We supply gas chromatography laboratories with sampling equipment. They need a two-position micro-electric valve actuator with its ten-port valve, for instruments where the valve sits inside the oven and the drive outside it.

1. Volume is 1,500 sets a year. Works cost should stay under 450 euros a set.
2. Ten ports take 1/16 inch tube with 10-32 nuts and 40 degree ferrules. Passages are 0.40 mm. Each position joins the ports in neighbouring pairs, and the other position joins the alternate pairs. Gas is helium at up to 27.6 bar.
3. The valve works at up to 225 °C. In a 25 °C room the drive's outside stays under 60 °C.
4. It switches in 70 ms with 0.7 N m at the valve, holds its position without power, and lasts 500,000 switches.
5. The same drive must serve our other valves, with strokes of 30 to 90 degrees, without mechanical adjustment.
6. The oven wall is up to 10 mm thick. It has a 17.5 mm hole, with two 6-32 screws 25.4 mm apart across it. The ports stand at least 50 mm from the drive's housing.
7. Outside, a mounting face lies 43 mm from the hole's centre line, with two No. 10 screws 25.4 mm apart along that line. The whole unit, without its cable plug, has room for 210 mm of length, 80 mm out from the mounting face and 60 mm of width.
8. It survives a hand pressing sideways on the valve end with 100 N.
9. Supply is 24 V DC. The electronics sit in a separate box, to be specified with the drive. The cable has a five-pin M8 plug to IEC 61076-2-104.
10. The drive comes off without undoing any tubing. Users replace the sealing part themselves and restore its force without measuring.

We are an instrument maker with general machining, sheet metal and assembly, and outside suppliers for castings, mouldings, gears, printing, heat treatment, coatings and electronics.

## Design

**What the valve asks of the drive**

Ten ports in neighbouring pairs are 36 degrees apart, so the stroke is 36 degrees. In 70 ms that is a mean of 514 deg/s. The drive must give 0.7 N m, stop exactly on the ports, and then do nothing until the next switch.

**A cone for ten ports**

A flat rotor face needs a spring as strong as the whole sealing force. A cone of 10 degrees half angle multiplies it: 95 N / sin 10° = 547 N on the seat. It also lets every passage run straight in from the rim. I take a cone 7 mm across at the ports, with five grooves.

The body is 31.75 mm across. At the inner ends of the port threads that leaves 1.1 mm between neighbours; at 28 mm the threads would meet. With an assumed friction of 0.15, turning takes 547 N × 0.15 × 3.5 mm = 0.29 N m. The same friction holds the valve without power.

**A thin seal on a steel core**

An all-polymer rotor would carry its torque through a polymer tab, at about 80 MPa and 225 °C. So the core is hardened 420 steel, and only a 0.8 mm jacket of PPS, filled with carbon fibre and PTFE, seals. The jacket is moulded into a recess and keyed by five pegs. They bear 0.3 N m / (5 × 1.5 × 1 mm² × 2.2 mm) = 18 MPa. Cone and grooves are cut after moulding, from the driving tab, so no rotor needs timing. The tab lies 0.6 mm off centre and enters its slot one way round only.

The spring sits in a hand knob. Screwing the knob home against the valve restores the set force.

**Stops at the valve, not in the drive**

Stops or switches in the drive would fix one stroke and leave the play of every coupling between them and the ports. I put the stops in the valve body: a hardened 1/8 inch pin in the driver meets the ends of a slot. The drive turns without end and learns each valve's stroke by stalling. At a 1.4 N m stall the pin presses with 1.4 N m / 8.14 mm = 172 N.

**Motor and one planetary stage**

A small DC motor at 4,300 rpm behind a 50:1 gearbox stores about 0.1 J (10⁻⁶ kg m² at 450 rad/s), which the stops must absorb at every switch. A stepper at four times the output speed stores about 0.005 J (7 × 10⁻⁶ kg m² at 36 rad/s), and can be stalled, since 1.7 A a phase caps its torque at 0.4 N m.

Driving directly would need a 56.4 mm motor. With two 2.2 mm walls that is 60.8 mm, over the width allowed. A 42 mm stepper fits, but holds only 0.4 N m, so it needs gearing. A 4:1 spur pair puts the motor 22.5 mm off the axis, and its side 43.7 mm out. That passes the mounting face on one side and the 37 mm of room on the other. A planetary stage keeps everything in line.

I estimate 0.22 N m from the motor at speed and a gear efficiency of 0.88:

- 3:1 gives 0.58 N m, too little.
- 4:1 gives 0.77 N m running, and 0.4 × 4 × 0.88 = 1.4 N m at stall.

The stroke is then 80 full steps. Accelerating the rotor takes only about 0.014 N m.

Sun and planets have 18 teeth of module 0.5, and the ring 54. Each mesh carries 0.4 N m / (3 × 4.5 mm) = 30 N. That is light, but the same few teeth take every stall, so sun and planets are case-hardened 16MnCr5. The 42CrMo4 carrier runs in two flanged 8 × 16 × 5 bearings. They share one through bore in the 6061 front plate, which carries the whole unit.

**Keeping the heat in the oven**

A stainless 304 tube, 15.875 mm outside and 13 mm inside, joins valve and drive. It passes the wall hole with 0.8 mm all round. Over the 24.3 mm between clamp and flange it conducts 16 W/m K × 65 mm² / 24.3 mm = 0.043 W/K, or 7 W across 165 K. Aluminium would carry ten times that. Drilled but left at 12.5 mm, the 303 shaft inside could carry nearly as much again. So it is drilled 33 mm deep and also turned down to 8.3 mm over 21 mm. The 0.8 mm wall left there carries 16 W/m K × 19 mm² / 21 mm = 0.014 W/K, or 2.4 W. A stall twists it with 22 MPa, and the 100 N stay in the tube.

A 6.35 mm square drives the shaft, and a fork at its far end straddles the stop pin. The shaft may float, because the stops lie beyond it. A split 6061 ring clamps the tube to the drive. The stall needs 176 N at the tube's surface, which about 190 N of tension in the ring provides at a friction of 0.15. A second split ring fixes the tube to the oven wall.

**Housing, bracket and the cost aim**

A milled housing would mean hollowing a block 88 mm deep. My guess for a four-slide mould is 30,000 euros, or 4 euros a set over five years, so the cost aim decides for moulded PC-ABS. It is only a cover and carries no drive load. Turned pieces are kept to common steels and 6061, with 316 for the valve body. Motor, bearings, pins and connectors are bought. The bracket is 4 mm 5052 sheet, laser-cut and bent once.

**Wiring**

Four motor leads loop round a small board behind the motor and plug into it. The board also carries the M8 contacts. They are rated 3 A and the plug 2 A, against 1.7 A a phase. The socket's shell is fixed in the housing wall and takes the cable's pull. Pin 3 carries ground and shield, and two brass spacers join it to the motor's frame. The control box needs 24 V DC at 2.5 A, two H-bridges set to 1.7 A a phase, and stall sensing. No wire moves or enters the oven.

**Assembly and service**

1. Bearings go into the front plate, then the carrier and its circlip, the ring gear, planets and thrust washer.
2. The motor, with sun gear, adapter and board already on it, enters from behind. Four screws from the front close the stack.
3. Housing, bracket and clamp ring follow.
4. The valve is built separately and screwed to the welded standoff, and the tube is pushed home over the square.

In service, the cable, two foot screws and one pinch screw free the drive, and the valve stays in the wall. The rotor comes out once the knob is off.

**Check against the brief**

- Cost: not costed. The moulded housing, bought motor and common steels serve it, but quotes and hours must be added up before release.
- Ports and passages: met, with ten 10-32 threads, 40 degree seats and 0.40 mm passages. Tightness at 27.6 bar: to be tested.
- Valve at 225 °C: to be tested. This is about the limit of PPS in long service.
- Drive under 60 °C: probably missed as drawn. The housing sheds roughly 0.2 W/K, so 7 W already means about 35 K, the whole allowance. The shaft's 2.4 W add 12 K, while the oven wall and the bracket take some away. The tube must get a thinner wall, so that together they carry well under 7 W. That wall has to be worked out against the 100 N, the stall and the squeeze of the two split rings, then tested hot.
- 70 ms and 0.7 N m: to be tested, since the running torque is an estimate. Less the acceleration, (0.22 − 0.014) × 4 × 0.88 leaves 0.73 N m, so the motor's torque curve must first confirm it.
- Holding without power and 500,000 switches: to be tested.
- Strokes of 30 to 90 degrees: met by the drive; the learning in the control box is to be tested.
- Wall and ports: met, with 13.6 mm for the 10 mm wall and the ports 60.7 mm from the housing (50 asked).
- Mounting and room: met, with the foot 43 mm off the centre line, at 186.3 of 210 mm long, 68.4 of 80 mm out and 50.8 of 60 mm wide.
- 100 N on the valve end: met in the tube as drawn, at 31 MPa beside the clamp, where 304 yields at about 205. Met in the bracket too, even while the wall ring is loose: 8.1 N m gives about 130 MPa across its screw holes, against a yield of about 190. Sheet of 3 mm would reach about 230 MPa and stay bent. Once fastened, the wall ring shares this load.
- Plug: met by the five-pin M8 socket. Running from 24 V: to be tested with the control box.
- Service: met for removing the drive, and for changing the rotor, which only the knob holds in. The restored seal force is to be tested hot.

Weak spots, all still open:

- If the seal's friction exceeds tan 10° = 0.18, the cone can lock; a full stall would then load the seal's pegs with 85 MPa and may shear them. Dry glass-filled PPS may well exceed it, and its fibre may score the lapped seat, so the jacket has carbon fibre and PTFE instead of glass. Its friction and the strength of its pegs, which may be lower, have to be tested at 225 °C. If they fail, the cone needs a wider angle and the pegs more area.
- The 301 spring will lose some force at 225 °C. The loss has to be measured; if the seal then leaks, 17-7 PH must replace it.
- Only 0.35 mm of metal separates the two valve screw holes from four port threads. It bounds no gas, but it rules out M3 screws. Tapping has to be tried on it.
- The hard stop pin will bed into the softer 316. If 500,000 stalls shift the ports, the slot needs hardened ends.
- Nothing but the stall tells the control box the position, so a jam must be recognised by its short stroke, which the box's specification must say.

The model below still has the thicker tube. It holds up release of the drive and standoff, and the tests of seal, spring and stops hold up that of the valve.

design.py (build123d, millimetres) builds the pieces and their assembly, and ends with product, the parts list, where each made piece names the folder of its shop programs. Its other words: bodies: what moves as one, the first standing still; joins: how the copies of a body hold; joints: a tree, each at 0 in the pose drawn; stops: copies that meet at the end of a range; couples: gears, screws, belts and cables; springs: their two ends; cables: drawn only; order: each copy with the way it comes from, and how far; show: about six seconds of the product at work; planet: wheels on a carrier; in_place: wound, tied or threaded where it sits; yearly: how many are made in a year; spec: the ratings, loads, sizes and flows of such a product; drives: what moves each axis; tools: tool points with their payload. Part 1 of 2:

FILE: design.py
"""Two-position micro-electric actuator, with a 2 inch standoff and a ten-port conical valve.

Every piece is drawn with its z along the centre line, toward the knob. A name that ends in _AT
is a station: the distance ahead of the housing's front face. A turned piece is given by its
outside and inside contours, each a list of (diameter, z) or (diameter, z, chamfer) with z rising.
"""
import math

from build123d import *


# Threads: major diameter, pitch, tap drill, clearance hole
M2_5, M2_5_PITCH, M2_5_DRILL, M2_5_CLEAR = 2.5, 0.45, 2.05, 2.7
M3, M3_PITCH, M3_DRILL, M3_CLEAR = 3, 0.5, 2.5, 3.4
NO6, NO6_DRILL, NO6_CLEAR = 3.505, 2.75, 3.8  # 6-32 UNC
NO8, NO8_DRILL, NO8_CLEAR = 4.166, 3.4, 4.5  # 8-32 UNC
NO10, NO10_DRILL = 4.826, 4.1  # 10-32 UNF
TPI_32 = 25.4 / 32
M3_SINK, NO6_SINK, NO8_SINK = 6, 5.9, 7.2  # counterbores
EDGE = 0.3  # lead-in and broken edge

# Housing
SQUARE, LENGTH, BAND, CORNER = 50.8, 88, 12.5, 7.5
RIDGE = 0.3  # crease along each long chamfer, where the mould's slides meet
BAND_SLOPE, BAND_STEP = 0.5, 5  # draft on the back of the band's corners
REAR_ROUND, BAND_ROUND, BAND_BLEND = 1, 0.5, 0.6
WALL, CORNER_WALL, REAR_WALL, DRAFT = 2.2, 2.5, 2.5, 0.6
MOUTH, MOUTH_ROUND = 47.8, 1.5
CASE_SCREW_XY, CASE_SCREW_L, CASE_PILOT, CASE_PILOT_AT = 21.5, 8, 1.75, -10.7
RIB_W, RIB_AT, RIB_PLAY = 1.3, -64, 0.2  # ribs that steady the housing on the motor
SHELL_PLAY = 0.2  # of the socket's shell in its D-shaped hole

# Front plate
BOSS_D, BOSS_H = 31.75, 2.6
PLATE, PLATE_T, PLATE_ROUND = MOUTH - 0.3, 4, 2
HUB_AT = -10
PILOT_D, PILOT_H, PILOT_PLAY = 31, 1.5, 0.04  # locates the ring gear
NOTCH_R, NOTCH_DEPTH, CASE_CLEAR = 2.6, 2, 2.4  # seats of the housing screws
BRACKET_SCREW_XY = 16.3
STACK_R, STACK_TURN, STACK_SINK = 19, 22.5, 3.5  # gearbox screws
DOWEL_D, DOWEL_L, DOWEL_IN, DOWEL_DEPTH, DOWEL_CLEAR = 3, 20, 4, 5, 3.3  # it only clocks the stack, which the pilots centre
RING_TAP_DEPTH = 9.5

# Output bearings F688 and circlip DIN 6799
BEARING_BORE, BEARING_D, BEARING_W = 8, 16, 5
JOURNAL, BEARING_SEAT, LAND_D = BEARING_BORE - 0.01, BEARING_D - 0.008, 7.9  # g5 and M7: the carrier slides in and out by hand
COLLAR_D, COLLAR_T, COLLAR_SEAT = 18, 1.1, 18.6
INNER_RING_D, OUTER_RING_D, SHIELD_SINK = 10.2, 14, 0.25
FRONT_BEARING_AT = BOSS_H - 0.1
REAR_BEARING_AT = HUB_AT - PILOT_H
CLIP_GROOVE, CLIP_D, CLIP_T, CLIP_SLOT = 6, 12, 0.7, 0.8

# Planetary stage
MODULE, PRESSURE_ANGLE, BACKLASH = 0.5, 20, 0.03
SUN_TEETH, PLANET_TEETH, RING_TEETH, PLANETS = 18, 18, 54, 3
RATIO = 1 + RING_TEETH / SUN_TEETH
ORBIT = MODULE * (SUN_TEETH + PLANET_TEETH) / 2
GEAR_D = MODULE * (SUN_TEETH + 2)
PIN_D, PIN_L, PRESS = 4, 10, 0.02
PLANET_W, PLANET_BORE, END_FLOAT = 6, 4.04, 0.1
SUN_W, SUN_HUB = 7, 7.5
SHOULDER_D, SHOULDER_H, DISC_D, DISC_T = 9.6, 0.5, 25.4, 4
SUN_ROOM_D, SUN_ROOM = 11, 0.8
DRIVE_SQUARE, SQUARE_AT, SQUARE_L = 6.35, 4.6, 9  # 1/4 inch drive square
SQUARE_LEAD, SQUARE_TAPER = 1.4, 30  # its tapered flats turn the standoff shaft into line
DISC_AT = REAR_BEARING_AT - SHOULDER_H - DISC_T
RING_GEAR_D, RING_GEAR_L, RING_TIP_D, RING_TEETH_W, RING_SEAT = 44, 14, 26.2, 6.8, 1.7
THRUST_D, THRUST_T = 30.4, 0.5
ADAPTER_T, ADAPTER_PILOT_H, ADAPTER_SINK = 7, 1.1, 3.2
ADAPTER_AT = HUB_AT - RING_GEAR_L

# Stepper motor with a NEMA 17 face
FRAME, FRAME_CORNER, MOTOR_HOLES = 42.3, 4.5, 31
MOTOR_PILOT_D, MOTOR_PILOT_H, MOTOR_SHAFT_D, MOTOR_SHAFT_L = 22, 2, 5, 15
MOTOR_FLAT, MOTOR_FLAT_L = 4.5, 12  # the usual D-cut, measured over the flat
FRONT_CAP_L, STACK_L, REAR_CAP_L = 8, 22, 10
MOTOR_L = FRONT_CAP_L + STACK_L + REAR_CAP_L
MOTOR_AT = ADAPTER_AT - ADAPTER_T
POLES, POLE_TEETH, ROTOR_TEETH = 8, 6, 50
STATOR_BORE, SHOE_D, SHOE_GAP, POLE_W, YOKE_R = 26, 29, 2, 4.4, 18.2
ROTOR_D, CUP_L, MAGNET_D, MAGNET_L, TOOTH_SLOT, TOOTH_DEPTH = 25.8, 9.5, 23, 2, 0.9, 0.7
ROTOR_SHOULDER_D, SMALL_BEARING_D, SMALL_RING_D, CAP_BOSS_D, CAP_HOLE = 7, 16, 8.5, 23, 9
CAP_ROOM, CAP_SHOULDER, WAVE_T = 5, 2, 0.5
LINER_T, RIM_H, COIL_T, COIL_R, COIL_L = 0.5, 3.5, 2.2, 14.7, 2.6
TERMINAL_W, TERMINAL_L, TERMINAL_T = 5, 12, 0.8
TIE_L, TIE_SINK = 30, 5
LEAD_X, LEAD_D, LEAD_BEND, LEAD_SLOT_W, LEAD_SLOT_L = -16, 1.2, 3.7, 2.4, 10

# Seat of the sun on the motor's shaft
# A ground bore under the teeth centres it, and a D-shaped hole in its hub takes the shaft's flat.
# The stall of 0.4 N m presses that flat with 145 MPa, whatever size the shaft has within its limits.
SUN_L = MOTOR_FLAT_L + EDGE  # the hole's chamfer stops on the end of the flat
SUN_BORE, SUN_PILOT, SUN_RELIEF_D, SUN_RELIEF, SUN_DRIVE_PLAY = MOTOR_SHAFT_D + 0.02, 4, 5.3, 0.8, 0.04
SUN_DRIVE_D, SUN_DRIVE_L = MOTOR_SHAFT_D + SUN_DRIVE_PLAY, SUN_L - SUN_W - SUN_RELIEF
SUN_FLAT = MOTOR_FLAT + SUN_DRIVE_PLAY - SUN_DRIVE_D / 2
SUN_MOUTH = (SUN_DRIVE_D - SUN_PILOT) / 2 + EDGE

# Connector board
BOARD_T, BOARD_L, BOARD_BACK, BOARD_FRONT, BOARD_ROUND = 1.6, 39, -15, 13, 2
SPACER_Y, SPACER_H, SPACER_HEX, SPACER_STUD, BOARD_HOLE = 15, 7, 5.5, 5, 3.2
BOARD_AT = MOTOR_AT - MOTOR_L - SPACER_H
HEADER_X, HEADER_PITCH, HEADER_DRILL = 6.5, 2, 0.75  # JST PH, four ways
HEADER_BACK, HEADER_FRONT, HEADER_L, HEADER_H, CONTACT_WALL = 1.35, 6.25, 9.9, 4.8, 0.6
PLUG_OUT, PLUG_GRIP = 2, 0.06
PLUG_TAIL = HEADER_X + HEADER_FRONT + PLUG_OUT
LEAD_RUN_AT = BOARD_AT - BOARD_T - HEADER_H / 2 + 2 * LEAD_BEND

# Motor socket M8 x 1 to IEC 61076-2-104, five ways
# Its contacts stand on the board and float in a shell, which is screwed to the housing and takes the cable's pull.
SOCKET_X, SOCKET_CIRCLE, SOCKET_PIN, SOCKET_PIN_L, SOCKET_DRILL = -9, 3.6, 0.8, 4, 1
SOCKET_D, SOCKET_H, SOCKET_FOOT_D, SOCKET_FOOT_H = 5.4, 9.5, 8, 2
SHELL_D, SHELL_FLAT, SHELL_BORE, SHELL_OUT, SHELL_FLANGE_D, SHELL_FLANGE_T = 8, 3.5, 5.8, 8, 11, 2
SHELL_NUT_HEX, SHELL_NUT_T = 10, 2.5

# Bracket
SHEET, BRACKET_W, FOOT_GAP, FOOT_END = 4, 50, 39, 59
BEND_R = SHEET
FORK_D, FOOT_ROUND, PRONG_ROUND = 37, 3.5, 1
BRACKET_EDGE = 0.6  # the outer face's edges are rounded off
FOOT_HOLE_D, FOOT_HOLE_FIRST, FOOT_HOLE_PITCH = 5.2, 15, 25.4

# Clamp rings
RING_D, RING_EDGE = 34.9, 0.5
CLAMP_AT, CLAMP_H = 1.8, 13.2
WALL_RING_AT, WALL_RING_H = 18.7, 7
RING_TURN, RING_HOLES, RING_BORE, SLIT = 45, 25.4, 15.9, 1
CLAMP_PILOT = BOSS_D + 0.2  # looser than the bore, so that the ring closes on the tube first
CLAMP_THROAT, CLAMP_SEAT, CROSS_SLIT_Z, CROSS_SLIT_X = 14, 5.5, 3.4, -4.2
PINCH_X, PINCH_SEAT, PINCH_L = -11.3, 3.5, 12.7
PINCH_Z = (CROSS_SLIT_Z + SLIT + CLAMP_H) / 2

# Standoff
TUBE_D, TUBE_AT, STANDOFF = 15.875, 3.5, 50.8
TUBE_BORE = 13
VALVE_AT, VALVE_TURN = TUBE_AT + STANDOFF, 6
VALVE_D, FLANGE_T, HUB_D, HUB_L, LIP_D, LIP_L = 31.75, 10, 20.6, 4, 17.6, 1
FLANGE_HOLES = 8
LIP_BEAD = 0.5  # the weld melts the lip's edge into a round bead
VALVE_SCREW_R, VALVE_SCREW_L = 13.3, 20
TUBE_STOP, RECESS_D, RECESS_DEPTH, POCKET_D, POCKET_DEPTH = 10.5, 19.05, 7.8, 15.5, 9.3
SIGHT_W, SIGHT_DEPTH = 7, 3.5  # window on the stop pin, too shallow for the pin to leave by
TUBE_L = STANDOFF - TUBE_STOP

# Standoff shaft. The tube's bore centres it on the square, and its collar is shut in between flange and valve.
SHAFT_D, SHAFT_AT, SHAFT_L = TUBE_BORE - 0.5, SQUARE_AT + 0.6, 47.1
SHAFT_COLLAR_D, SHAFT_COLLAR_T = 15, 1.2
SHAFT_COLLAR_Z = VALVE_AT - RECESS_DEPTH - SHAFT_AT
SOCKET_SQUARE, SOCKET_DEPTH, SOCKET_MOUTH = 6.5, 9.5, 9.2
SOCKET_PILOT, SOCKET_PILOT_DEPTH = 6.7, 33  # drilled deep, so that the shaft carries less of the oven's heat
WAIST_D, WAIST_Z = 8.3, 12  # turned down for the same reason, from behind the square to the pilot's end
FORK_END_D, FORK_W, FORK_DEPTH, FORK_LEAD = 10, 3.3, 4.2, 0.6

# Valve body
BODY_L, VALVE_BOSS_D, VALVE_BOSS_L = 12.7, 19.05, 7
MARKS, MARK_PITCH, MARK_R, MARK_DEPTH = 3, 1, 0.5, 0.2
PORTS, PORT_Z, PORT_MOUTH = 10, BODY_L / 2, 5.1
STROKE = 360 / PORTS
PORT_THREAD, PORT_DRILLED, SEAT_END, PORT_DEPTH, FERRULE_ANGLE = 6.6, 7.8, 8.9, 10.7, 40
PORT_PILOT, PASSAGE = 1.65, 0.4  # the pilot takes tube up to 0.05 oversize
SKIRT_D, SKIRT_BORE, SKIRT_L = RECESS_D - 0.05, 14, 7.5
CUTOUT_W, CUTOUT_REACH, CUTOUT_ROUND = 3.5, 4.5, 1.5  # closed slot in the skirt, whose ends are the stops
CONE_D, CONE_ANGLE, CONE_Z, VALVE_BORE = 7, 10, 3.5, 8.1
KNOB_THREAD, FINE_PITCH, KNOB_RELIEF_D, KNOB_RELIEF, KNOB_ROOM = 15, 1, 15.2, 2, 7.5  # M15 x 1

# Driver. It runs in the skirt on both sides of the stop pin, which keeps it there; the shaft's fork enters its cup.
DRIVER_D, DRIVER_Z, DRIVER_L, DRIVER_CUP, DRIVER_CUP_DEPTH = SKIRT_BORE - 0.05, -7.2, 10, FORK_END_D + 0.2, 5.9
STOP_PIN_D, STOP_PIN_L, STOP_PIN_Z, STOP_PIN_TAIL, STOP_PIN_PRESS = 3.175, 15.875, -3.8, 6.6, 0.012

# Rotor
# The seal is a thin jacket, moulded into a recess between the core's collar and its head; z = 0 is the port plane.
# Its cone and its grooves are cut afterwards, on the core and from the tab.
TAB_T, TAB_L, TAB_PLAY, TAB_SLOT_DEPTH, TAB_LEAD = 1.6, 3.3, 0.15, 3.3, 0.4  # tab and collar stand 0.95 clear of the driver
TAB_OFFSET = 0.6  # tab and slot lie off centre, so that the rotor seats one way round only
SEAL_L, SEAL_WALL, SEAL_PROUD = 4, 0.8, 0.2  # it stands proud of collar and head, which keeps their metal off the seat
CORE_COLLAR_L, CORE_LAND, ROTOR_TOP = 0.6, 0.8, 8
ROTOR_Z = -SEAL_L / 2 - CORE_COLLAR_L - TAB_L
KEY_D, KEY_DEPTH = 1.5, 1  # a hole under each groove, which the jacket fills; these pegs swell where nothing seals
DIMPLE_D, DIMPLE_ANGLE = 3.5, 120
# Round-bottomed grooves, 1.4 wide. The passages stay fully open while the rotor rises 0.35 or sinks 0.45; at 225 C it rises 0.11.
GROOVES, GROOVE_BALL, GROOVE_DEPTH, GROOVE_SWEEP = PORTS // 2, 1.5, 0.45, 32
GROOVE_R = CONE_D / 2 - GROOVE_DEPTH + GROOVE_BALL / 2

# Preload unit
KNOB_D, KNOB_L, KNOB_EDGE = 18, 16.3, 0.6
# The diamond knurl runs at 45 degrees. Like a thread, it is cut but not drawn.
KNURL_TEETH, KNURL_LEAD, KNURL_DEPTH = 54, 56, 0.25
KNOB_AT = VALVE_AT + BODY_L + VALVE_BOSS_L
# Two hollow screws M10 x 1: a key through both sets the spring; drawn back into the outer one, it locks the inner.
# The full thread ends one turn further in, which stops the inner screw before the spring is solid.
ADJUSTER_D, ADJUSTER_L, ADJUSTER_HEX, ADJUSTER_PILOT, ADJUSTER_THREAD = 10, 3.2, 4.05, 4.2, 9
NOSE_L, NOSE_BORE, NOSE_RELIEF_D, NOSE_RELIEF, SPRING_BORE, SLEEVE_STEP = 6.5, 7.9, 13.6, 1.6, 9, -5.2
BALL_D, BALL_DEPTH = 4, 2.6
WASHER_D, WASHER_T, WASHER_NOSE_D, WASHER_NOSE_L, WASHER_PEG_D, WASHER_PEG_L = 8.8, 1, 7.4, 0.5, 5.35, 2.5
# 95 N as fitted, at 570 MPa and 1.8 mm from solid. That seats a standing rotor with 4.3 MPa against 2.8 of gas, a turned one with 8, and it turns with 0.3 N m.
SPRING_D, SPRING_WIRE, SPRING_COILS, SPRING_FREE = 8.7, 1.6, 4, 15.2


def tan(degrees):
    return math.tan(math.radians(degrees))


def polar(radius, degrees):
    return radius * math.cos(math.radians(degrees)), radius * math.sin(math.radians(degrees))


def cone(offset):
    """Diameter of the sealing cone, so far ahead of the port plane."""
    return CONE_D + 2 * offset * tan(CONE_ANGLE)


def point_of(drill, angle=140):
    return drill / 2 / tan(angle / 2)


ROTOR_AT = VALVE_AT + PORT_Z
HEAD_D, TAB_D = cone(SEAL_L / 2) - 2 * SEAL_PROUD, cone(ROTOR_Z + TAB_L) - 2 * SEAL_PROUD
KEY_FLOOR = CONE_D / 2 - SEAL_WALL - KEY_DEPTH
DIMPLE_Z = ROTOR_TOP - point_of(DIMPLE_D, DIMPLE_ANGLE)
BALL_AT = ROTOR_AT + DIMPLE_Z + BALL_D / 2 / math.sin(math.radians(DIMPLE_ANGLE / 2))
WASHER_AT = BALL_AT + BALL_D / 2 - BALL_DEPTH + WASHER_NOSE_L
SPRING_AT = WASHER_AT + WASHER_T
ADJUSTER_AT = KNOB_AT + KNOB_L - 2 * ADJUSTER_L
SPRING_L = ADJUSTER_AT - SPRING_AT
CONE_END = PORT_Z + (VALVE_BORE - CONE_D) / 2 / tan(CONE_ANGLE)
BOSS_TOP = BODY_L + VALVE_BOSS_L
SEAT_D = PORT_PILOT + 2 * (SEAT_END - PORT_DRILLED) * tan(FERRULE_ANGLE / 2)
CLIP_Z = FRONT_BEARING_AT - REAR_BEARING_AT + 0.05
SQUARE_Z = SQUARE_AT - REAR_BEARING_AT
DISC_Z = -SHOULDER_H - DISC_T


def square_of(half):
    return [(half, half), (-half, half), (-half, -half), (half, -half)]


STACK_HOLES = [polar(STACK_R, STACK_TURN + 90 * k) for k in range(4)]
DOWEL_XY = polar(STACK_R, -STACK_TURN)
RING_SCREWS = [polar(RING_HOLES / 2, RING_TURN + turn) for turn in (90, 270)]
PIN_HOLES = [polar(ORBIT, 360 / PLANETS * k) for k in range(PLANETS)]
VALVE_SCREWS = [(0, VALVE_SCREW_R), (0, -VALVE_SCREW_R)]
SPACERS = [(0, SPACER_Y), (0, -SPACER_Y)]
SOCKET_PINS = [(SOCKET_X + x, y) for x, y in (polar(SOCKET_CIRCLE / 2, -36 - 72 * k) for k in range(5))]
HEADER_PINS = [(HEADER_X, HEADER_PITCH * (k - 1.5)) for k in range(4)]

# Contours of the turned pieces: (outside, inside)
RING_GEAR = (
    [(RING_GEAR_D, 0, EDGE), (RING_GEAR_D, RING_GEAR_L, EDGE)],
    [(PILOT_D, 0, EDGE), (PILOT_D, RING_SEAT), (RING_TIP_D, RING_SEAT), (RING_TIP_D, RING_SEAT + RING_TEETH_W),
     (PILOT_D, RING_SEAT + RING_TEETH_W), (PILOT_D, RING_GEAR_L, EDGE)])
SUN = (
    [(SUN_HUB, 0, EDGE), (SUN_HUB, SUN_L - SUN_W), (GEAR_D, SUN_L - SUN_W, EDGE), (GEAR_D, SUN_L, EDGE)],
    [(SUN_PILOT, 0, SUN_MOUTH), (SUN_PILOT, SUN_DRIVE_L), (SUN_RELIEF_D, SUN_DRIVE_L), (SUN_RELIEF_D, SUN_L - SUN_W), (SUN_BORE, SUN_L - SUN_W),
     (SUN_BORE, SUN_L, EDGE)])
PLANET = (
    [(GEAR_D, 0, EDGE), (GEAR_D, PLANET_W, EDGE)],
    [(PLANET_BORE, 0, EDGE), (PLANET_BORE, PLANET_W, EDGE)])
CARRIER = (
    [(DISC_D, DISC_Z, EDGE), (DISC_D, -SHOULDER_H, EDGE), (SHOULDER_D, -SHOULDER_H), (SHOULDER_D, 0), (JOURNAL, 0),
     (JOURNAL, CLIP_Z), (CLIP_GROOVE, CLIP_Z), (CLIP_GROOVE, CLIP_Z + CLIP_SLOT), (LAND_D, CLIP_Z + CLIP_SLOT), (LAND_D, SQUARE_Z + SQUARE_L, EDGE)],
    [(SUN_ROOM_D, DISC_Z), (SUN_ROOM_D, DISC_Z + SUN_ROOM), (0, DISC_Z + SUN_ROOM), (0, SQUARE_Z + SQUARE_L)])
CLAMP_RING = (
    [(RING_D, 0, EDGE), (RING_D, CLAMP_H, RING_EDGE)],
    [(CLAMP_PILOT, 0, EDGE), (CLAMP_PILOT, BOSS_H - CLAMP_AT), (CLAMP_THROAT, BOSS_H - CLAMP_AT),
     (CLAMP_THROAT, TUBE_AT - CLAMP_AT), (RING_BORE, TUBE_AT - CLAMP_AT), (RING_BORE, CLAMP_H, EDGE)])
WALL_RING = (
    [(RING_D, 0, RING_EDGE), (RING_D, WALL_RING_H, RING_EDGE)],
    [(RING_BORE, 0, EDGE), (RING_BORE, WALL_RING_H, EDGE)])
TUBE = (
    [(TUBE_D, 0, EDGE), (TUBE_D, TUBE_L, EDGE)],
    [(TUBE_BORE, 0), (TUBE_BORE, TUBE_L)])
FLANGE_L = FLANGE_T + HUB_L + LIP_L
FLANGE = (
    [(LIP_D, -FLANGE_L), (LIP_D, -FLANGE_T - HUB_L), (HUB_D, -FLANGE_T - HUB_L, 0.2), (HUB_D, -FLANGE_T),
     (VALVE_D, -FLANGE_T, 0.2), (VALVE_D, 0, 0.2)],
    [(TUBE_D + 0.05, -FLANGE_L, 0.2), (TUBE_D + 0.05, -TUBE_STOP), (TUBE_BORE, -TUBE_STOP), (TUBE_BORE, -POCKET_DEPTH, 0.2), (POCKET_D, -POCKET_DEPTH),
     (POCKET_D, -RECESS_DEPTH, EDGE), (RECESS_D, -RECESS_DEPTH), (RECESS_D, 0, EDGE)])
SHAFT = (
    [(SHAFT_D, 0, 0.6), (SHAFT_D, WAIST_Z), (WAIST_D, WAIST_Z), (WAIST_D, SOCKET_PILOT_DEPTH), (SHAFT_D, SOCKET_PILOT_DEPTH),
     (SHAFT_D, SHAFT_COLLAR_Z - SHAFT_COLLAR_T), (SHAFT_COLLAR_D, SHAFT_COLLAR_Z - SHAFT_COLLAR_T), (SHAFT_COLLAR_D, SHAFT_COLLAR_Z),
     (FORK_END_D, SHAFT_COLLAR_Z), (FORK_END_D, SHAFT_L, FORK_LEAD)],
    [(SOCKET_PILOT, 0, (SOCKET_MOUTH - SOCKET_PILOT) / 2), (SOCKET_PILOT, SOCKET_PILOT_DEPTH), (0, SOCKET_PILOT_DEPTH + point_of(SOCKET_PILOT)), (0, SHAFT_L)])
DRIVER = (
    [(DRIVER_D, 0, EDGE), (DRIVER_D, DRIVER_L, EDGE)],
    [(DRIVER_CUP, 0, EDGE), (DRIVER_CUP, DRIVER_CUP_DEPTH), (0, DRIVER_CUP_DEPTH), (0, DRIVER_L)])
VALVE_BODY = (
    [(SKIRT_D, -SKIRT_L, EDGE), (SKIRT_D, 0), (VALVE_D, 0, 0.2), (VALVE_D, BODY_L, EDGE), (VALVE_BOSS_D, BODY_L), (VALVE_BOSS_D, BOSS_TOP, EDGE)],
    [(SKIRT_BORE, -SKIRT_L, EDGE), (SKIRT_BORE, CONE_Z), (cone(CONE_Z - PORT_Z), CONE_Z),
     (VALVE_BORE, CONE_END), (VALVE_BORE, BOSS_TOP - KNOB_ROOM, EDGE), (KNOB_RELIEF_D, BOSS_TOP - KNOB_ROOM),
     (KNOB_RELIEF_D, BOSS_TOP - KNOB_ROOM + KNOB_RELIEF), (KNOB_THREAD, BOSS_TOP - KNOB_ROOM + KNOB_RELIEF), (KNOB_THREAD, BOSS_TOP, 0.1)])
NECK = [(cone(CORE_LAND - SEAL_L / 2) - 2 * SEAL_WALL, -SEAL_L / 2), *[(cone(z) - 2 * SEAL_WALL, z) for z in (CORE_LAND - SEAL_L / 2, SEAL_L / 2)]]
ROTOR_CORE = (
    [(TAB_D, ROTOR_Z, EDGE), (TAB_D, ROTOR_Z + TAB_L), (cone(-SEAL_L / 2) - 2 * SEAL_PROUD, -SEAL_L / 2), *NECK, (HEAD_D, SEAL_L / 2), (HEAD_D, ROTOR_TOP, EDGE)],
    [(0, ROTOR_Z), (0, DIMPLE_Z), (DIMPLE_D, ROTOR_TOP)])
ROTOR_SEAL = ([(cone(z), z) for z in (-SEAL_L / 2, SEAL_L / 2)], NECK)
SLEEVE = (
    [(KNOB_THREAD, -NOSE_L, 0.7), (KNOB_THREAD, -NOSE_RELIEF), (NOSE_RELIEF_D, -NOSE_RELIEF), (NOSE_RELIEF_D, 0), (KNOB_D, 0, EDGE), (KNOB_D, KNOB_L, KNOB_EDGE)],
    [(NOSE_BORE, -NOSE_L, EDGE), (NOSE_BORE, SLEEVE_STEP), (SPRING_BORE, SLEEVE_STEP), (SPRING_BORE, KNOB_L - ADJUSTER_THREAD),
     (ADJUSTER_D, KNOB_L - ADJUSTER_THREAD), (ADJUSTER_D, KNOB_L, 0.2)])
WASHER = (
    [(WASHER_NOSE_D, -WASHER_NOSE_L, 0.2), (WASHER_NOSE_D, 0), (WASHER_D, 0), (WASHER_D, WASHER_T), (WASHER_PEG_D, WASHER_T),
     (WASHER_PEG_D, WASHER_T + WASHER_PEG_L, EDGE)],
    [(BALL_D - 0.03, -WASHER_NOSE_L, 0.2), (BALL_D - 0.03, BALL_DEPTH - WASHER_NOSE_L), (0, BALL_DEPTH - WASHER_NOSE_L), (0, WASHER_T + WASHER_PEG_L)])
ADJUSTER = (
    [(ADJUSTER_D, 0, 0.4), (ADJUSTER_D, ADJUSTER_L, 0.4)],
    [(ADJUSTER_PILOT, 0), (ADJUSTER_PILOT, ADJUSTER_L, EDGE)])

UP = (Align.CENTER, Align.CENTER, Align.MIN)
DOWN = (Align.CENTER, Align.CENTER, Align.MAX)


def chamfered(outside, inside):
    """Both contours as (radius, z), with their chamfers cut."""
    loop = [*outside, *inside[::-1]]
    spots = [Vector(corner[0] / 2, corner[1]) for corner in loop]
    cut = []
    for k, (corner, spot) in enumerate(zip(loop, spots)):
        beside = (spots[k - 1], spots[(k + 1) % len(loop)])
        ends = [spot + (other - spot).normalized() * corner[2] for other in beside] if len(corner) > 2 else [spot]
        cut.append([(end.X, end.Y) for end in ends])
    return sum(cut[:len(outside)], []), sum(cut[len(outside):], [])[::-1]


def half_section(outside, inside):
    outer, inner = chamfered(outside, inside)
    with BuildSketch(Plane.XZ) as section:
        Polygon(*outer, *inner[::-1], align=None)
    return section.sketch


def octagon(size, corner, z=0):
    with BuildSketch(Plane.XY.offset(z)) as outline:
        Rectangle(size, size)
        chamfer(outline.vertices(), corner)
    return outline.sketch


def slot_section(width, depth, lead, top, middle=0):
    """The section of a slot along x, with a lead-in on both flanks."""
    side = [(width / 2, top - depth), (width / 2, top - lead), (width / 2 + lead, top)]
    with BuildSketch(Plane.YZ) as section:
        Polygon(*[(middle + y, z) for y, z in side], *[(middle - y, z) for y, z in side[::-1]], align=None)
    return section.sketch


def shell_outline(play=0, z=0):
    """The section of the socket's shell, whose flat keeps it from turning."""
    with BuildSketch(Plane.XY.offset(z)) as outline:
        Circle((SHELL_D + play) / 2)
        with Locations((SHELL_FLAT + play / 2, 0)):
            Rectangle(SHELL_D, SHELL_D, align=(Align.MIN, Align.CENTER), mode=Mode.SUBTRACT)
    return outline.sketch


def flank(teeth, radius, thicker):
    """Half the angle that an involute tooth spans at that radius."""
    pitch = MODULE * teeth / 2
    base = pitch * math.cos(math.radians(PRESSURE_ANGLE))
    roll = math.acos(min(base / radius, 1))
    involute = tan(PRESSURE_ANGLE) - math.radians(PRESSURE_ANGLE) - math.tan(roll) + roll
    return math.degrees((math.pi * MODULE / 2 + thicker) / (2 * pitch) + involute)


def toothed(teeth, low, high, thicker):
    """An involute outline between two radii, with a tooth on +x."""
    start = max(low, MODULE * teeth / 2 * math.cos(math.radians(PRESSURE_ANGLE)))
    radii = [start + (high - start) * part for part in (0, 0.08, 0.25, 0.55, 1)]
    step = 360 / teeth
    with BuildSketch() as outline:
        with BuildLine():
            for k in range(teeth):
                turn, foot, tip = k * step, flank(teeth, start, thicker), flank(teeth, high, thicker)
                for side in (-1, 1):
                    Spline(*[polar(r, turn + side * flank(teeth, r, thicker)) for r in radii])
                    if start > low:
                        Line(polar(low, turn + side * foot), polar(start, turn + side * foot))
                ThreePointArc(polar(high, turn - tip), polar(high, turn), polar(high, turn + tip))
                ThreePointArc(polar(low, turn + foot), polar(low, turn + step / 2), polar(low, turn + step - foot))
        make_face()
    return outline.sketch


def spur(teeth):
    return toothed(teeth, MODULE * (teeth / 2 - 1.25), MODULE * (teeth / 2 + 1), -BACKLASH)


# ---- Gearmotor

def housing_skin():
    half, ridge = SQUARE / 2, SQUARE / 2 - CORNER / 2 + RIDGE / math.sqrt(2)
    quarter = [Vector(half, half - CORNER), Vector(ridge, ridge), Vector(half - CORNER, half)]
    with BuildPart() as skin:
        with BuildSketch():
            Polygon(*[spot.rotate(Axis.Z, 90 * k) for k in range(4) for spot in quarter], align=None)
        extrude(amount=-LENGTH)
        fillet(skin.edges().group_by(Axis.Z)[0], REAR_ROUND)
        with BuildSketch():
            RectangleRounded(SQUARE, SQUARE, BAND_ROUND)
        extrude(amount=-BAND)
        with BuildSketch(Plane.XY.offset(-BAND)):
            RectangleRounded(SQUARE, SQUARE, BAND_ROUND)
        with BuildSketch(Plane.XY.offset(-BAND - BAND_SLOPE)):
            RectangleRounded(SQUARE - 2 * BAND_STEP, SQUARE - 2 * BAND_STEP, BAND_ROUND)
        loft(ruled=True)
        # The long chamfers blend into the back of the band.
        steps = skin.edges().filter_by(lambda edge: -BAND - BAND_SLOPE < edge.center().Z < -BAND and max(abs(edge.center().X), abs(edge.center().Y)) < half - 1)
        fillet(steps.filter_by(lambda edge: edge.length > CORNER / 2), BAND_BLEND)
    return skin.part


def make_housing():
    floor = REAR_WALL - LENGTH
    inner_corner = CORNER + CORNER_WALL * math.sqrt(2) - 2 * WALL
    rib_tip = FRAME / 2 + RIB_PLAY
    with BuildPart() as room:
        extrude(octagon(SQUARE - 2 * WALL, inner_corner), amount=floor, taper=DRAFT)
        fillet(room.edges().filter_by(lambda edge: edge.center().Z < -1), 1)
    with BuildPart() as ribs:
        with BuildSketch(Plane.XY.offset(floor - 0.5)):
            with PolarLocations(rib_tip + 1.2, 4):
                Rectangle(2.8, RIB_W)
        extrude(amount=RIB_AT - floor + 0.5, taper=DRAFT)
    with BuildPart() as housing:
        add(housing_skin())
        add(room.part, mode=Mode.SUBTRACT)
        add(ribs.part)
        with BuildSketch(Plane.XY.offset(-PLATE_T)):
            RectangleRounded(MOUTH, MOUTH, MOUTH_ROUND)
        extrude(amount=PLATE_T, taper=-1, mode=Mode.SUBTRACT)
        with Locations(*[(x, y, CASE_PILOT_AT) for x, y in square_of(CASE_SCREW_XY)]):
            Cone(CASE_PILOT / 2 - 0.03, CASE_PILOT / 2 + 0.03, -PLATE_T - CASE_PILOT_AT, align=UP, mode=Mode.SUBTRACT)
        with BuildSketch(Plane.XY.offset(-LENGTH)):
            with Locations((SOCKET_X, 0)):
                add(shell_outline(SHELL_PLAY))
        extrude(amount=REAR_WALL, taper=-1, mode=Mode.SUBTRACT)
    return housing.part


def make_front_plate():
    with BuildPart() as plate:
        with BuildSketch():
            RectangleRounded(PLATE, PLATE, PLATE_ROUND)
        extrude(amount=-PLATE_T)
        extrude(octagon(FRAME, FRAME_CORNER), amount=HUB_AT)
        Cylinder(BOSS_D / 2, BOSS_H, align=UP)
        Cylinder((PILOT_D - PILOT_PLAY) / 2, -REAR_BEARING_AT, align=DOWN)
        Hole(BEARING_SEAT / 2)
        with Locations((0, 0, FRONT_BEARING_AT - COLLAR_T)):
            Cylinder(COLLAR_SEAT / 2, BOSS_H, align=UP, mode=Mode.SUBTRACT)
        with Locations((0, 0, REAR_BEARING_AT + COLLAR_T)):
            Cylinder(COLLAR_SEAT / 2, PILOT_H, align=DOWN, mode=Mode.SUBTRACT)
        ends = plate.edges().filter_by(GeomType.CIRCLE).filter_by(lambda edge: math.isclose(edge.radius, BEARING_SEAT / 2))
        for level in (0, -1):
            ends += [plate.edges().group_by(Axis.Z)[level].sort_by(SortBy.LENGTH)[-1]]
        chamfer(ends, EDGE)
        with Locations(*square_of(BRACKET_SCREW_XY)):
            Hole(NO8 / 2)
        with Locations(*STACK_HOLES):
            CounterBoreHole(M3_CLEAR / 2, M3_SINK / 2, STACK_SINK)
        with Locations(*[(x, y, BOSS_H) for x, y in RING_SCREWS]):
            Cylinder(NO8 / 2, RING_TAP_DEPTH, align=DOWN, mode=Mode.SUBTRACT)
            Cylinder(NO8_DRILL / 2, RING_TAP_DEPTH + 2 * TPI_32, align=DOWN, mode=Mode.SUBTRACT)
        with Locations((*DOWEL_XY, HUB_AT)):
            Cylinder((DOWEL_D - PRESS) / 2, DOWEL_DEPTH, align=UP, mode=Mode.SUBTRACT)
        with BuildSketch():
            with Locations(*square_of(CASE_SCREW_XY + NOTCH_R)):
                RectangleRounded(4 * NOTCH_R, 4 * NOTCH_R, NOTCH_R)
        extrude(amount=-NOTCH_DEPTH, mode=Mode.SUBTRACT)
        with Locations(*square_of(CASE_SCREW_XY)):
            Hole(CASE_CLEAR / 2)
    return plate.part


def make_ring_gear():
    with BuildPart() as ring:
        revolve(half_section(*RING_GEAR), Axis.Z)
        gaps = toothed(RING_TEETH, RING_TIP_D / 2 - 0.05, MODULE * (RING_TEETH / 2 + 1.25), BACKLASH)
        extrude(gaps, amount=RING_GEAR_L, dir=(0, 0, 1), mode=Mode.SUBTRACT)
        with Locations(*STACK_HOLES):
            Hole(M3_CLEAR / 2)
        with Locations(DOWEL_XY):
            Hole(DOWEL_CLEAR / 2)
    return ring.part


def make_sun_gear():
    with BuildPart() as sun:
        revolve(half_section(*SUN), Axis.Z)
        extrude(spur(SUN_TEETH), amount=SUN_L, dir=(0, 0, 1), mode=Mode.INTERSECT)
        with BuildSketch():
            Circle(SUN_DRIVE_D / 2)
            with Locations((SUN_FLAT, 0)):
                Rectangle(SUN_DRIVE_D, SUN_DRIVE_D, align=(Align.MIN, Align.CENTER), mode=Mode.SUBTRACT)
        extrude(amount=SUN_DRIVE_L, mode=Mode.SUBTRACT)
    return sun.part


def make_planet_gear():
    with BuildPart() as planet:
        revolve(half_section(*PLANET), Axis.Z)
        extrude(spur(PLANET_TEETH), amount=PLANET_W, dir=(0, 0, 1), mode=Mode.INTERSECT)
    return planet.part


def make_carrier():
    flat, end = DRIVE_SQUARE / 2, SQUARE_Z + SQUARE_L
    with BuildPart() as carrier:
        revolve(half_section(*CARRIER), Axis.Z)
        with BuildSketch(*[Plane.XZ.rotated((0, 0, 90 * k)) for k in range(4)]):
            Polygon((flat, SQUARE_Z), (JOURNAL, SQUARE_Z), (JOURNAL, end), (flat - SQUARE_LEAD * tan(SQUARE_TAPER), end), (flat, end - SQUARE_LEAD), align=None)
        extrude(amount=JOURNAL, both=True, mode=Mode.SUBTRACT)
        with Locations(*PIN_HOLES):
            Hole((PIN_D - PRESS) / 2)
    return carrier.part


def make_thrust_washer():
    with BuildPart() as washer:
        Cylinder(THRUST_D / 2, THRUST_T, align=UP)
        Hole(SUN_ROOM_D / 2)
    return washer.part


def make_adapter_plate():
    with BuildPart() as adapter:
        extrude(octagon(FRAME, FRAME_CORNER), amount=-ADAPTER_T)
        Cylinder((PILOT_D - PILOT_PLAY) / 2, ADAPTER_PILOT_H, align=UP)
        chamfer(adapter.edges().group_by(Axis.Z)[-1], EDGE)
        with Locations((0, 0, -ADAPTER_T)):
            Cylinder((MOTOR_PILOT_D + PILOT_PLAY) / 2, MOTOR_PILOT_H + 0.3, align=UP, mode=Mode.SUBTRACT)
        chamfer(adapter.edges().group_by(Axis.Z)[0].filter_by(GeomType.CIRCLE), EDGE)
        Hole(SUN_ROOM_D / 2)
        with Locations(*square_of(MOTOR_HOLES / 2)):
            CounterBoreHole(M3_CLEAR / 2, M3_SINK / 2, ADAPTER_SINK)
        with Locations(*STACK_HOLES):
            Hole(M3 / 2)
        with Locations(DOWEL_XY):
            Hole(DOWEL_CLEAR / 2)
    return adapter.part


def make_connector_board():
    with BuildPart() as board:
        with BuildSketch():
            with Locations(((BOARD_BACK + BOARD_FRONT) / 2, 0)):
                RectangleRounded(BOARD_FRONT - BOARD_BACK, BOARD_L, BOARD_ROUND)
        extrude(amount=BOARD_T)
        for places, drill in ((SPACERS, BOARD_HOLE), (SOCKET_PINS, SOCKET_DRILL), (HEADER_PINS, HEADER_DRILL)):
            with Locations(*places):
                Hole(drill / 2)
    return board.part


def make_bracket():
    with BuildPart() as bracket:
        with BuildSketch(Plane.XZ) as side:
            Polygon((0, 0), (0, SHEET), (-FOOT_GAP - SHEET, SHEET), (-FOOT_GAP - SHEET, -FOOT_END), (-FOOT_GAP, -FOOT_END), (-FOOT_GAP, 0), align=None)
            fillet(side.vertices().sort_by_distance((-FOOT_GAP, 0))[0], BEND_R)
            fillet(side.vertices().sort_by_distance((-FOOT_GAP - SHEET, SHEET))[0], BEND_R + SHEET)
        extrude(amount=BRACKET_W / 2, both=True)
        Hole(FORK_D / 2)
        fillet(bracket.edges().filter_by(Axis.X).group_by(Axis.Z)[0], FOOT_ROUND)
        fillet(bracket.edges().filter_by(Axis.Z).group_by(Axis.X)[-1], PRONG_ROUND)
        fillet(bracket.edges().filter_by(Axis.X).group_by(Axis.Z)[-1], BRACKET_EDGE)
        with Locations(*square_of(BRACKET_SCREW_XY)[1:3]):
            Hole(NO8_CLEAR / 2)
        with Locations(*[Plane.YZ * Pos(0, -FOOT_HOLE_FIRST - k * FOOT_HOLE_PITCH) for k in range(2)]):
            Hole(FOOT_HOLE_D / 2)
    return bracket.part


# ---- Clamp rings and standoff

def pinch_plane(z):
    """The seat of a pinch screw's head."""
    return Plane((PINCH_X, PINCH_SEAT, z), z_dir=(0, 1, 0))


def make_clamp_ring():
    with BuildPart() as ring:
        revolve(half_section(*CLAMP_RING), Axis.Z)
        with Locations((0, RING_HOLES / 2, CLAMP_H), (0, -RING_HOLES / 2, CLAMP_H)):
            CounterBoreHole(NO8_CLEAR / 2, NO8_SINK / 2, CLAMP_H - CLAMP_SEAT)
        with Locations(pinch_plane(PINCH_Z)):
            Cylinder(NO8_SINK / 2, RING_D, align=UP, mode=Mode.SUBTRACT)
            Cylinder(NO8_CLEAR / 2, PINCH_SEAT, align=DOWN, mode=Mode.SUBTRACT)
            Cylinder(NO8 / 2, RING_D, align=DOWN, mode=Mode.SUBTRACT)
        Box(RING_D, SLIT, CLAMP_H, align=(Align.MAX, Align.CENTER, Align.MIN), mode=Mode.SUBTRACT)
        with Locations((CROSS_SLIT_X, 0, CROSS_SLIT_Z)):
            Box(RING_D, RING_D, SLIT, align=(Align.MAX, Align.CENTER, Align.MIN), mode=Mode.SUBTRACT)
    return ring.part


def make_wall_ring():
    with BuildPart() as ring:
        revolve(half_section(*WALL_RING), Axis.Z)
        with Locations((0, RING_HOLES / 2), (0, -RING_HOLES / 2)):
            Hole(NO6_CLEAR / 2)
        with Locations(pinch_plane(WALL_RING_H / 2)):
            Cylinder(NO6_SINK / 2, RING_D, align=UP, mode=Mode.SUBTRACT)
            Cylinder(NO6_CLEAR / 2, PINCH_SEAT, align=DOWN, mode=Mode.SUBTRACT)
            Cylinder(NO6 / 2, RING_D, align=DOWN, mode=Mode.SUBTRACT)
        Box(RING_D, SLIT, WALL_RING_H, align=(Align.MAX, Align.CENTER, Align.MIN), mode=Mode.SUBTRACT)
    return ring.part


def make_standoff_tube():
    with BuildPart() as tube:
        revolve(half_section(*TUBE), Axis.Z)
    return tube.part


def make_standoff_flange():
    with BuildPart() as flange:
        revolve(half_section(*FLANGE), Axis.Z)
        fillet(flange.edges().group_by(Axis.Z)[0].sort_by(SortBy.LENGTH)[-1], LIP_BEAD)
        with PolarLocations(VALVE_SCREW_R, FLANGE_HOLES):
            Hole(M2_5 / 2)
        Box(VALVE_D, SIGHT_W, SIGHT_DEPTH, align=(Align.MAX, Align.CENTER, Align.MAX), mode=Mode.SUBTRACT)
    return flange.part


def make_standoff_shaft():
    with BuildPart() as shaft:
        revolve(half_section(*SHAFT), Axis.Z)
        Box(SOCKET_SQUARE, SOCKET_SQUARE, SOCKET_DEPTH, align=UP, mode=Mode.SUBTRACT)
        extrude(slot_section(FORK_W, FORK_DEPTH, FORK_LEAD, SHAFT_L), amount=SHAFT_D, both=True, mode=Mode.SUBTRACT)
    return shaft.part


# ---- Valve

def make_valve_body():
    passage_end = (VALVE_D - CONE_D) / 2 + 0.5
    steps = [(PORT_MOUTH, 0), (NO10, (PORT_MOUTH - NO10) / 2), (NO10, PORT_THREAD), (NO10_DRILL, PORT_THREAD), (NO10_DRILL, PORT_DRILLED), (SEAT_D, PORT_DRILLED),
             (PORT_PILOT, SEAT_END), (PORT_PILOT, PORT_DEPTH), (PASSAGE, PORT_DEPTH), (PASSAGE, passage_end), (0, passage_end), (0, 0)]
    with BuildPart() as port:
        with BuildSketch(Plane.XZ):
            Polygon(*[(VALVE_D / 2 - depth, d / 2) for d, depth in steps], align=None)
        revolve(axis=Axis.X)
    with BuildPart() as body:
        revolve(half_section(*VALVE_BODY), Axis.Z)
        with BuildSketch(Plane.XZ):
            with Locations(*[(VALVE_D / 2 - MARK_DEPTH + MARK_R, MARK_PITCH * (k + 1)) for k in range(MARKS)]):
                Circle(MARK_R)
        revolve(axis=Axis.Z, mode=Mode.SUBTRACT)
        with Locations((0, 0, PORT_Z)):
            with PolarLocations(0, PORTS):
                add(port.part, mode=Mode.SUBTRACT)
        with Locations(*VALVE_SCREWS):
            Hole(M2_5_CLEAR / 2)
        # The cutout's ends are the stops: each lies along the stop pin at its end of the stroke.
        for side in (-1, 1):
            with BuildSketch(Plane.YZ.rotated((0, 0, 180 + side * STROKE / 2))):
                with Locations((side * (STOP_PIN_D / 2 - CUTOUT_REACH) / 2, STOP_PIN_Z)):
                    RectangleRounded(STOP_PIN_D / 2 + CUTOUT_REACH, CUTOUT_W, CUTOUT_ROUND)
            extrude(amount=SKIRT_D, mode=Mode.SUBTRACT)
    return body.part


def make_driver():
    with BuildPart() as driver:
        revolve(half_section(*DRIVER), Axis.Z)
        extrude(slot_section(TAB_T + TAB_PLAY, TAB_SLOT_DEPTH, TAB_LEAD, DRIVER_L, TAB_OFFSET), amount=DRIVER_D, both=True, mode=Mode.SUBTRACT)
        with Locations(Plane.YZ * Pos(0, STOP_PIN_Z - DRIVER_Z)):
            Hole((STOP_PIN_D - STOP_PIN_PRESS) / 2)
    return driver.part


def key_outlines():
    """The floors of the holes that key the seal to its core."""
    with BuildSketch(*[Plane.YZ.rotated((0, 0, 360 / GROOVES * k)).offset(KEY_FLOOR) for k in range(GROOVES)]) as keys:
        Circle(KEY_D / 2)
    return keys.sketch


def make_rotor_core():
    beside_tab = [(TAB_T / 2 - TAB_LEAD, 0), (TAB_D, 0), (TAB_D, TAB_L), (TAB_T / 2, TAB_L), (TAB_T / 2, TAB_LEAD)]
    with BuildPart() as core:
        revolve(half_section(*ROTOR_CORE), Axis.Z)
        with BuildSketch(Plane.YZ):
            for side in (-1, 1):
                Polygon(*[(TAB_OFFSET + side * y, ROTOR_Z + z) for y, z in beside_tab[::side]], align=None)
        extrude(amount=TAB_D, both=True, mode=Mode.SUBTRACT)
        extrude(key_outlines(), amount=KEY_DEPTH + SEAL_WALL, mode=Mode.SUBTRACT)
    return core.part


def make_rotor_seal():
    with BuildPart() as groove:
        with BuildSketch(Plane.XZ.rotated((0, 0, -GROOVE_SWEEP / 2))):
            with Locations((GROOVE_R, 0)):
                Circle(GROOVE_BALL / 2)
        revolve(axis=Axis.Z, revolution_arc=GROOVE_SWEEP)
        with PolarLocations(GROOVE_R, 2, -GROOVE_SWEEP / 2, GROOVE_SWEEP, endpoint=True):
            Sphere(GROOVE_BALL / 2)
    with BuildPart() as seal:
        revolve(half_section(*ROTOR_SEAL), Axis.Z)
        extrude(key_outlines(), amount=KEY_DEPTH + SEAL_WALL / 4)
        # Five flow grooves, each of which joins two neighbouring ports
        with PolarLocations(0, GROOVES):
            add(groove.part, mode=Mode.SUBTRACT)
    return seal.part


def make_preload_sleeve():
    with BuildPart() as sleeve:
        revolve(half_section(*SLEEVE), Axis.Z)
    return sleeve.part


def make_preload_washer():
    with BuildPart() as washer:
        revolve(half_section(*WASHER), Axis.Z)
    return washer.part

def make_preload_spring():
    with BuildPart() as spring:
        Cylinder(SPRING_D / 2, SPRING_L, align=UP)
        Hole(SPRING_D / 2 - SPRING_WIRE)
    return spring.part


def make_adjusting_screw():
    with BuildPart() as screw:
        revolve(half_section(*ADJUSTER), Axis.Z)
        with BuildSketch():
            RegularPolygon(ADJUSTER_HEX / 2, 6, major_radius=False)
        extrude(amount=ADJUSTER_L, mode=Mode.SUBTRACT)
    return screw.part


# ---- The bought stepper motor; z = 0 is its mounting face

STACK_Z = -FRONT_CAP_L
REAR_CAP_Z = STACK_Z - STACK_L
FRONT_SEAT_Z = -CAP_SHOULDER
REAR_SEAT_Z = REAR_CAP_Z - 1


def coil_room(z, inset=0):
    with BuildSketch(Plane.XY.offset(z)) as room:
        RegularPolygon(YOKE_R - inset, POLES, major_radius=False, rotation=180 / POLES)
    return room.sketch


def make_motor_front_cap():
    with BuildPart() as cap:
        extrude(octagon(FRAME, FRAME_CORNER), amount=-FRONT_CAP_L)
        extrude(coil_room(STACK_Z), amount=CAP_ROOM, mode=Mode.SUBTRACT)
        Cylinder(CAP_BOSS_D / 2, BEARING_W - FRONT_SEAT_Z, align=DOWN)
        Cylinder(MOTOR_PILOT_D / 2, MOTOR_PILOT_H, align=UP)
        chamfer(cap.edges().group_by(Axis.Z)[-1], EDGE)
        Hole(CAP_HOLE / 2)
        with Locations((0, 0, FRONT_SEAT_Z)):
            Cylinder(SMALL_BEARING_D / 2, BEARING_W, align=DOWN, mode=Mode.SUBTRACT)
        with Locations(*square_of(MOTOR_HOLES / 2)):
            Hole(M3 / 2)
    return cap.part


def make_motor_stator():
    with BuildPart() as stator:
        with BuildSketch(Plane.XY.offset(STACK_Z)):
            add(octagon(FRAME, FRAME_CORNER + 0.5))
            add(coil_room(0), mode=Mode.SUBTRACT)
            Circle(SHOE_D / 2)
            with PolarLocations(SHOE_D / 2, POLES):
                Rectangle(2 * YOKE_R - SHOE_D + 1, POLE_W)
            Circle(STATOR_BORE / 2, mode=Mode.SUBTRACT)
            with PolarLocations(SHOE_D / 2, POLES, start_angle=180 / POLES):
                Rectangle(2 * SHOE_GAP, SHOE_GAP * 0.6, mode=Mode.SUBTRACT)
            for k in range(POLE_TEETH - 1):
                with PolarLocations(STATOR_BORE / 2, POLES, start_angle=(k + 1 - POLE_TEETH / 2) * 360 / ROTOR_TEETH):
                    Rectangle(2 * TOOTH_DEPTH, TOOTH_SLOT, mode=Mode.SUBTRACT)
            with Locations(*square_of(MOTOR_HOLES / 2)):
                Circle(M3_CLEAR / 2, mode=Mode.SUBTRACT)
        extrude(amount=-STACK_L)
    return stator.part


def make_motor_insulator():
    with BuildPart() as insulator:
        extrude(coil_room(0), amount=RIM_H)
        extrude(coil_room(0, LINER_T), amount=RIM_H, mode=Mode.SUBTRACT)
        with BuildSketch():
            with PolarLocations((SHOE_D / 2 + YOKE_R - LINER_T) / 2, POLES):
                Rectangle(YOKE_R - SHOE_D / 2, POLE_W)
        extrude(amount=LINER_T)
        with BuildSketch():
            with PolarLocations(COIL_R - LINER_T, POLES):
                Rectangle(2 * LINER_T, POLE_W + 2 * COIL_T)
        extrude(amount=RIM_H)
    return insulator.part


def make_motor_windings():
    with BuildPart() as windings:
        with BuildSketch(*[Plane.YZ.rotated((0, 0, 360 / POLES * k)).offset(COIL_R) for k in range(POLES)]):
            RectangleRounded(POLE_W + 2 * COIL_T, STACK_L + 2 * LINER_T + 2 * COIL_T, COIL_T)
            Rectangle(POLE_W, STACK_L + 2 * LINER_T, mode=Mode.SUBTRACT)
        extrude(amount=COIL_L)
        # The wires that cross over from pole to pole
        with BuildSketch(Plane.XY.offset(-STACK_L / 2 - LINER_T - COIL_T / 4)):
            Circle(COIL_R + COIL_L - LINER_T)
            Circle(COIL_R + COIL_L - 2 * LINER_T, mode=Mode.SUBTRACT)
        extrude(amount=-COIL_T / 4)
    return windings.part


def make_motor_terminal_board():
    with BuildPart() as board:
        Box(TERMINAL_W, TERMINAL_L, TERMINAL_T, align=DOWN)
    return board.part


def make_motor_rear_cap():
    with BuildPart() as cap:
        extrude(octagon(FRAME, FRAME_CORNER, REAR_CAP_Z), amount=-REAR_CAP_L)
        extrude(coil_room(REAR_CAP_Z), amount=-CAP_ROOM, mode=Mode.SUBTRACT)
        with Locations((0, 0, REAR_SEAT_Z)):
            Cylinder(CAP_BOSS_D / 2, BEARING_W, align=DOWN)
            Cylinder(SMALL_BEARING_D / 2, BEARING_W + WAVE_T, align=DOWN, mode=Mode.SUBTRACT)
        Hole(CAP_HOLE / 2)
        with Locations(*[Plane((x, y, -MOTOR_L), z_dir=(0, 0, -1)) for x, y in square_of(MOTOR_HOLES / 2)]):
            CounterBoreHole(M3_CLEAR / 2, M3_SINK / 2, TIE_SINK)
        with Locations(*SPACERS):
            Hole(M3 / 2)
        with BuildSketch():
            with Locations((LEAD_X, 0)):
                SlotOverall(LEAD_SLOT_L, LEAD_SLOT_W, rotation=90)
        extrude(amount=-MOTOR_L, mode=Mode.SUBTRACT)
    return cap.part


def make_motor_rotor():
    middle = STACK_Z - STACK_L / 2
    with BuildPart() as rotor:
        with Locations((0, 0, MOTOR_SHAFT_L)):
            Cylinder(MOTOR_SHAFT_D / 2, MOTOR_SHAFT_L + MOTOR_L - 1, align=DOWN)
        chamfer(rotor.edges().filter_by(GeomType.CIRCLE), EDGE)
        with Locations((MOTOR_FLAT - MOTOR_SHAFT_D / 2, 0, MOTOR_SHAFT_L)):
            Box(MOTOR_SHAFT_D, MOTOR_SHAFT_D, MOTOR_FLAT_L, align=(Align.MIN, Align.CENTER, Align.MAX), mode=Mode.SUBTRACT)
        with Locations((0, 0, middle)):
            Cylinder(ROTOR_SHOULDER_D / 2, FRONT_SEAT_Z - BEARING_W - REAR_SEAT_Z)
        for side in (1, -1):
            with BuildSketch(Plane.XY.offset(middle + side * MAGNET_L / 2)):
                Circle(ROTOR_D / 2)
                with PolarLocations(ROTOR_D / 2, ROTOR_TEETH, start_angle=side * 90 / ROTOR_TEETH):
                    Rectangle(2 * TOOTH_DEPTH, TOOTH_SLOT, mode=Mode.SUBTRACT)
            extrude(amount=side * CUP_L)
    return rotor.part


def make_motor_magnet():
    with BuildPart() as magnet:
        Cylinder(MAGNET_D / 2, MAGNET_L)
        Hole(ROTOR_SHOULDER_D / 2)
    return magnet.part


def make_wave_washer():
    with BuildPart() as washer:
        Cylinder(SMALL_BEARING_D / 2 - 0.1, WAVE_T, align=DOWN)
        Hole(SMALL_BEARING_D / 2 - 2)
    return washer.part


# ---- Standard parts

def make_inner_ring(bore, outside):
    with BuildPart() as ring:
        revolve(half_section([(outside, -BEARING_W), (outside, 0)], [(bore, -BEARING_W, EDGE), (bore, 0, EDGE)]), Axis.Z)
    return ring.part


def make_outer_ring(inner, outside, flanged=False):
    """With its balls and shields."""
    rim = [(outside, -COLLAR_T), (COLLAR_D, -COLLAR_T), (COLLAR_D, 0)] if flanged else [(outside, 0, EDGE)]
    shields = [(OUTER_RING_D, -BEARING_W), (OUTER_RING_D, SHIELD_SINK - BEARING_W), (inner + 0.1, SHIELD_SINK - BEARING_W),
               (inner + 0.1, -SHIELD_SINK), (OUTER_RING_D, -SHIELD_SINK), (OUTER_RING_D, 0)]
    with BuildPart() as ring:
        revolve(half_section([(outside, -BEARING_W, EDGE), *rim], shields), Axis.Z)
    return ring.part


def make_circlip():
    with BuildPart() as clip:
        with BuildSketch():
            Circle(CLIP_D / 2)
            Circle(CLIP_GROOVE / 2, mode=Mode.SUBTRACT)
            Rectangle(CLIP_D, 0.88 * CLIP_GROOVE, align=(Align.MIN, Align.CENTER), mode=Mode.SUBTRACT)
        extrude(amount=CLIP_T)
    return clip.part


def make_dowel(d, length):
    with BuildPart() as dowel:
        Cylinder(d / 2, length, align=UP)
        chamfer(dowel.edges().filter_by(GeomType.CIRCLE), d / 10)
    return dowel.part


def make_ball():
    with BuildPart() as ball:
        Sphere(BALL_D / 2)
    return ball.part


def make_cap_screw(d, length, head, key, knurls=0):
    with BuildPart() as screw:
        revolve(half_section([(d, -length, 0.12 * d), (d, 0), (head, 0), (head, d, 0.1 * d)], [(0, -length), (0, d)]), Axis.Z)
        with BuildSketch(Plane.XY.offset(d)):
            RegularPolygon(key / 2, 6, major_radius=False)
        extrude(amount=-0.55 * d, mode=Mode.SUBTRACT)
        if knurls:
            with BuildSketch():
                with PolarLocations(head / 2, knurls):
                    Rectangle(0.2, 0.2, rotation=45)
            extrude(amount=0.8 * d, mode=Mode.SUBTRACT)
    return screw.part


def make_tapping_screw(d=2.2, length=CASE_SCREW_L, head=4.2, height=1.8):
    with BuildPart() as screw:
        revolve(half_section([(0.4, -length), (d, 0.8 * d - length), (d, 0), (head, 0), (head, height, 0.7)], [(0, -length), (0, height)]), Axis.Z)
        with BuildSketch(Plane.XY.offset(height)):
            Rectangle(d, 0.5)
            Rectangle(0.5, d)
        extrude(amount=-height / 2, mode=Mode.SUBTRACT)
    return screw.part


def make_spacer():
    with BuildPart() as spacer:
        with BuildSketch():
            RegularPolygon(SPACER_HEX / 2, 6, major_radius=False)
        extrude(amount=SPACER_H)
        Cylinder(M3 / 2, SPACER_STUD, align=DOWN)
        with Locations((0, 0, SPACER_H)):
            Cylinder(M3 / 2, SPACER_STUD, align=DOWN, mode=Mode.SUBTRACT)
    return spacer.part


def make_motor_socket():
    with BuildPart() as socket:
        with Locations((SOCKET_X, 0, BOARD_T)):
            Cylinder(SOCKET_D / 2, SOCKET_H, align=UP)
            chamfer(socket.edges().group_by(Axis.Z)[-1], EDGE)
            Cylinder(SOCKET_FOOT_D / 2, SOCKET_FOOT_H, align=UP)
        with Locations(*[(x, y, -BOARD_T) for x, y in SOCKET_PINS]):
            Cylinder(SOCKET_PIN / 2, 2 * BOARD_T + SOCKET_H + SOCKET_PIN_L, align=UP)
        with Locations((SOCKET_X + SOCKET_D / 2 - EDGE, 0, BOARD_T + SOCKET_H)):
            Box(1, 0.8, SOCKET_PIN_L, align=(Align.MAX, Align.CENTER, Align.MIN))  # key
    return socket.part


def make_socket_shell():
    with BuildPart() as shell:
        extrude(shell_outline(), amount=REAR_WALL + SHELL_OUT)
        Cylinder(SHELL_FLANGE_D / 2, SHELL_FLANGE_T, align=DOWN)
        with Locations(Plane.XY.offset(-SHELL_FLANGE_T).reverse()):
            CounterSinkHole(SHELL_BORE / 2, SHELL_BORE / 2 + 1, counter_sink_angle=90)
    return shell.part


def make_socket_nut():
    with BuildPart() as nut:
        with BuildSketch():
            RegularPolygon(SHELL_NUT_HEX / 2, 6, major_radius=False)
        extrude(amount=SHELL_NUT_T)
        Hole(SHELL_D / 2)
    return nut.part
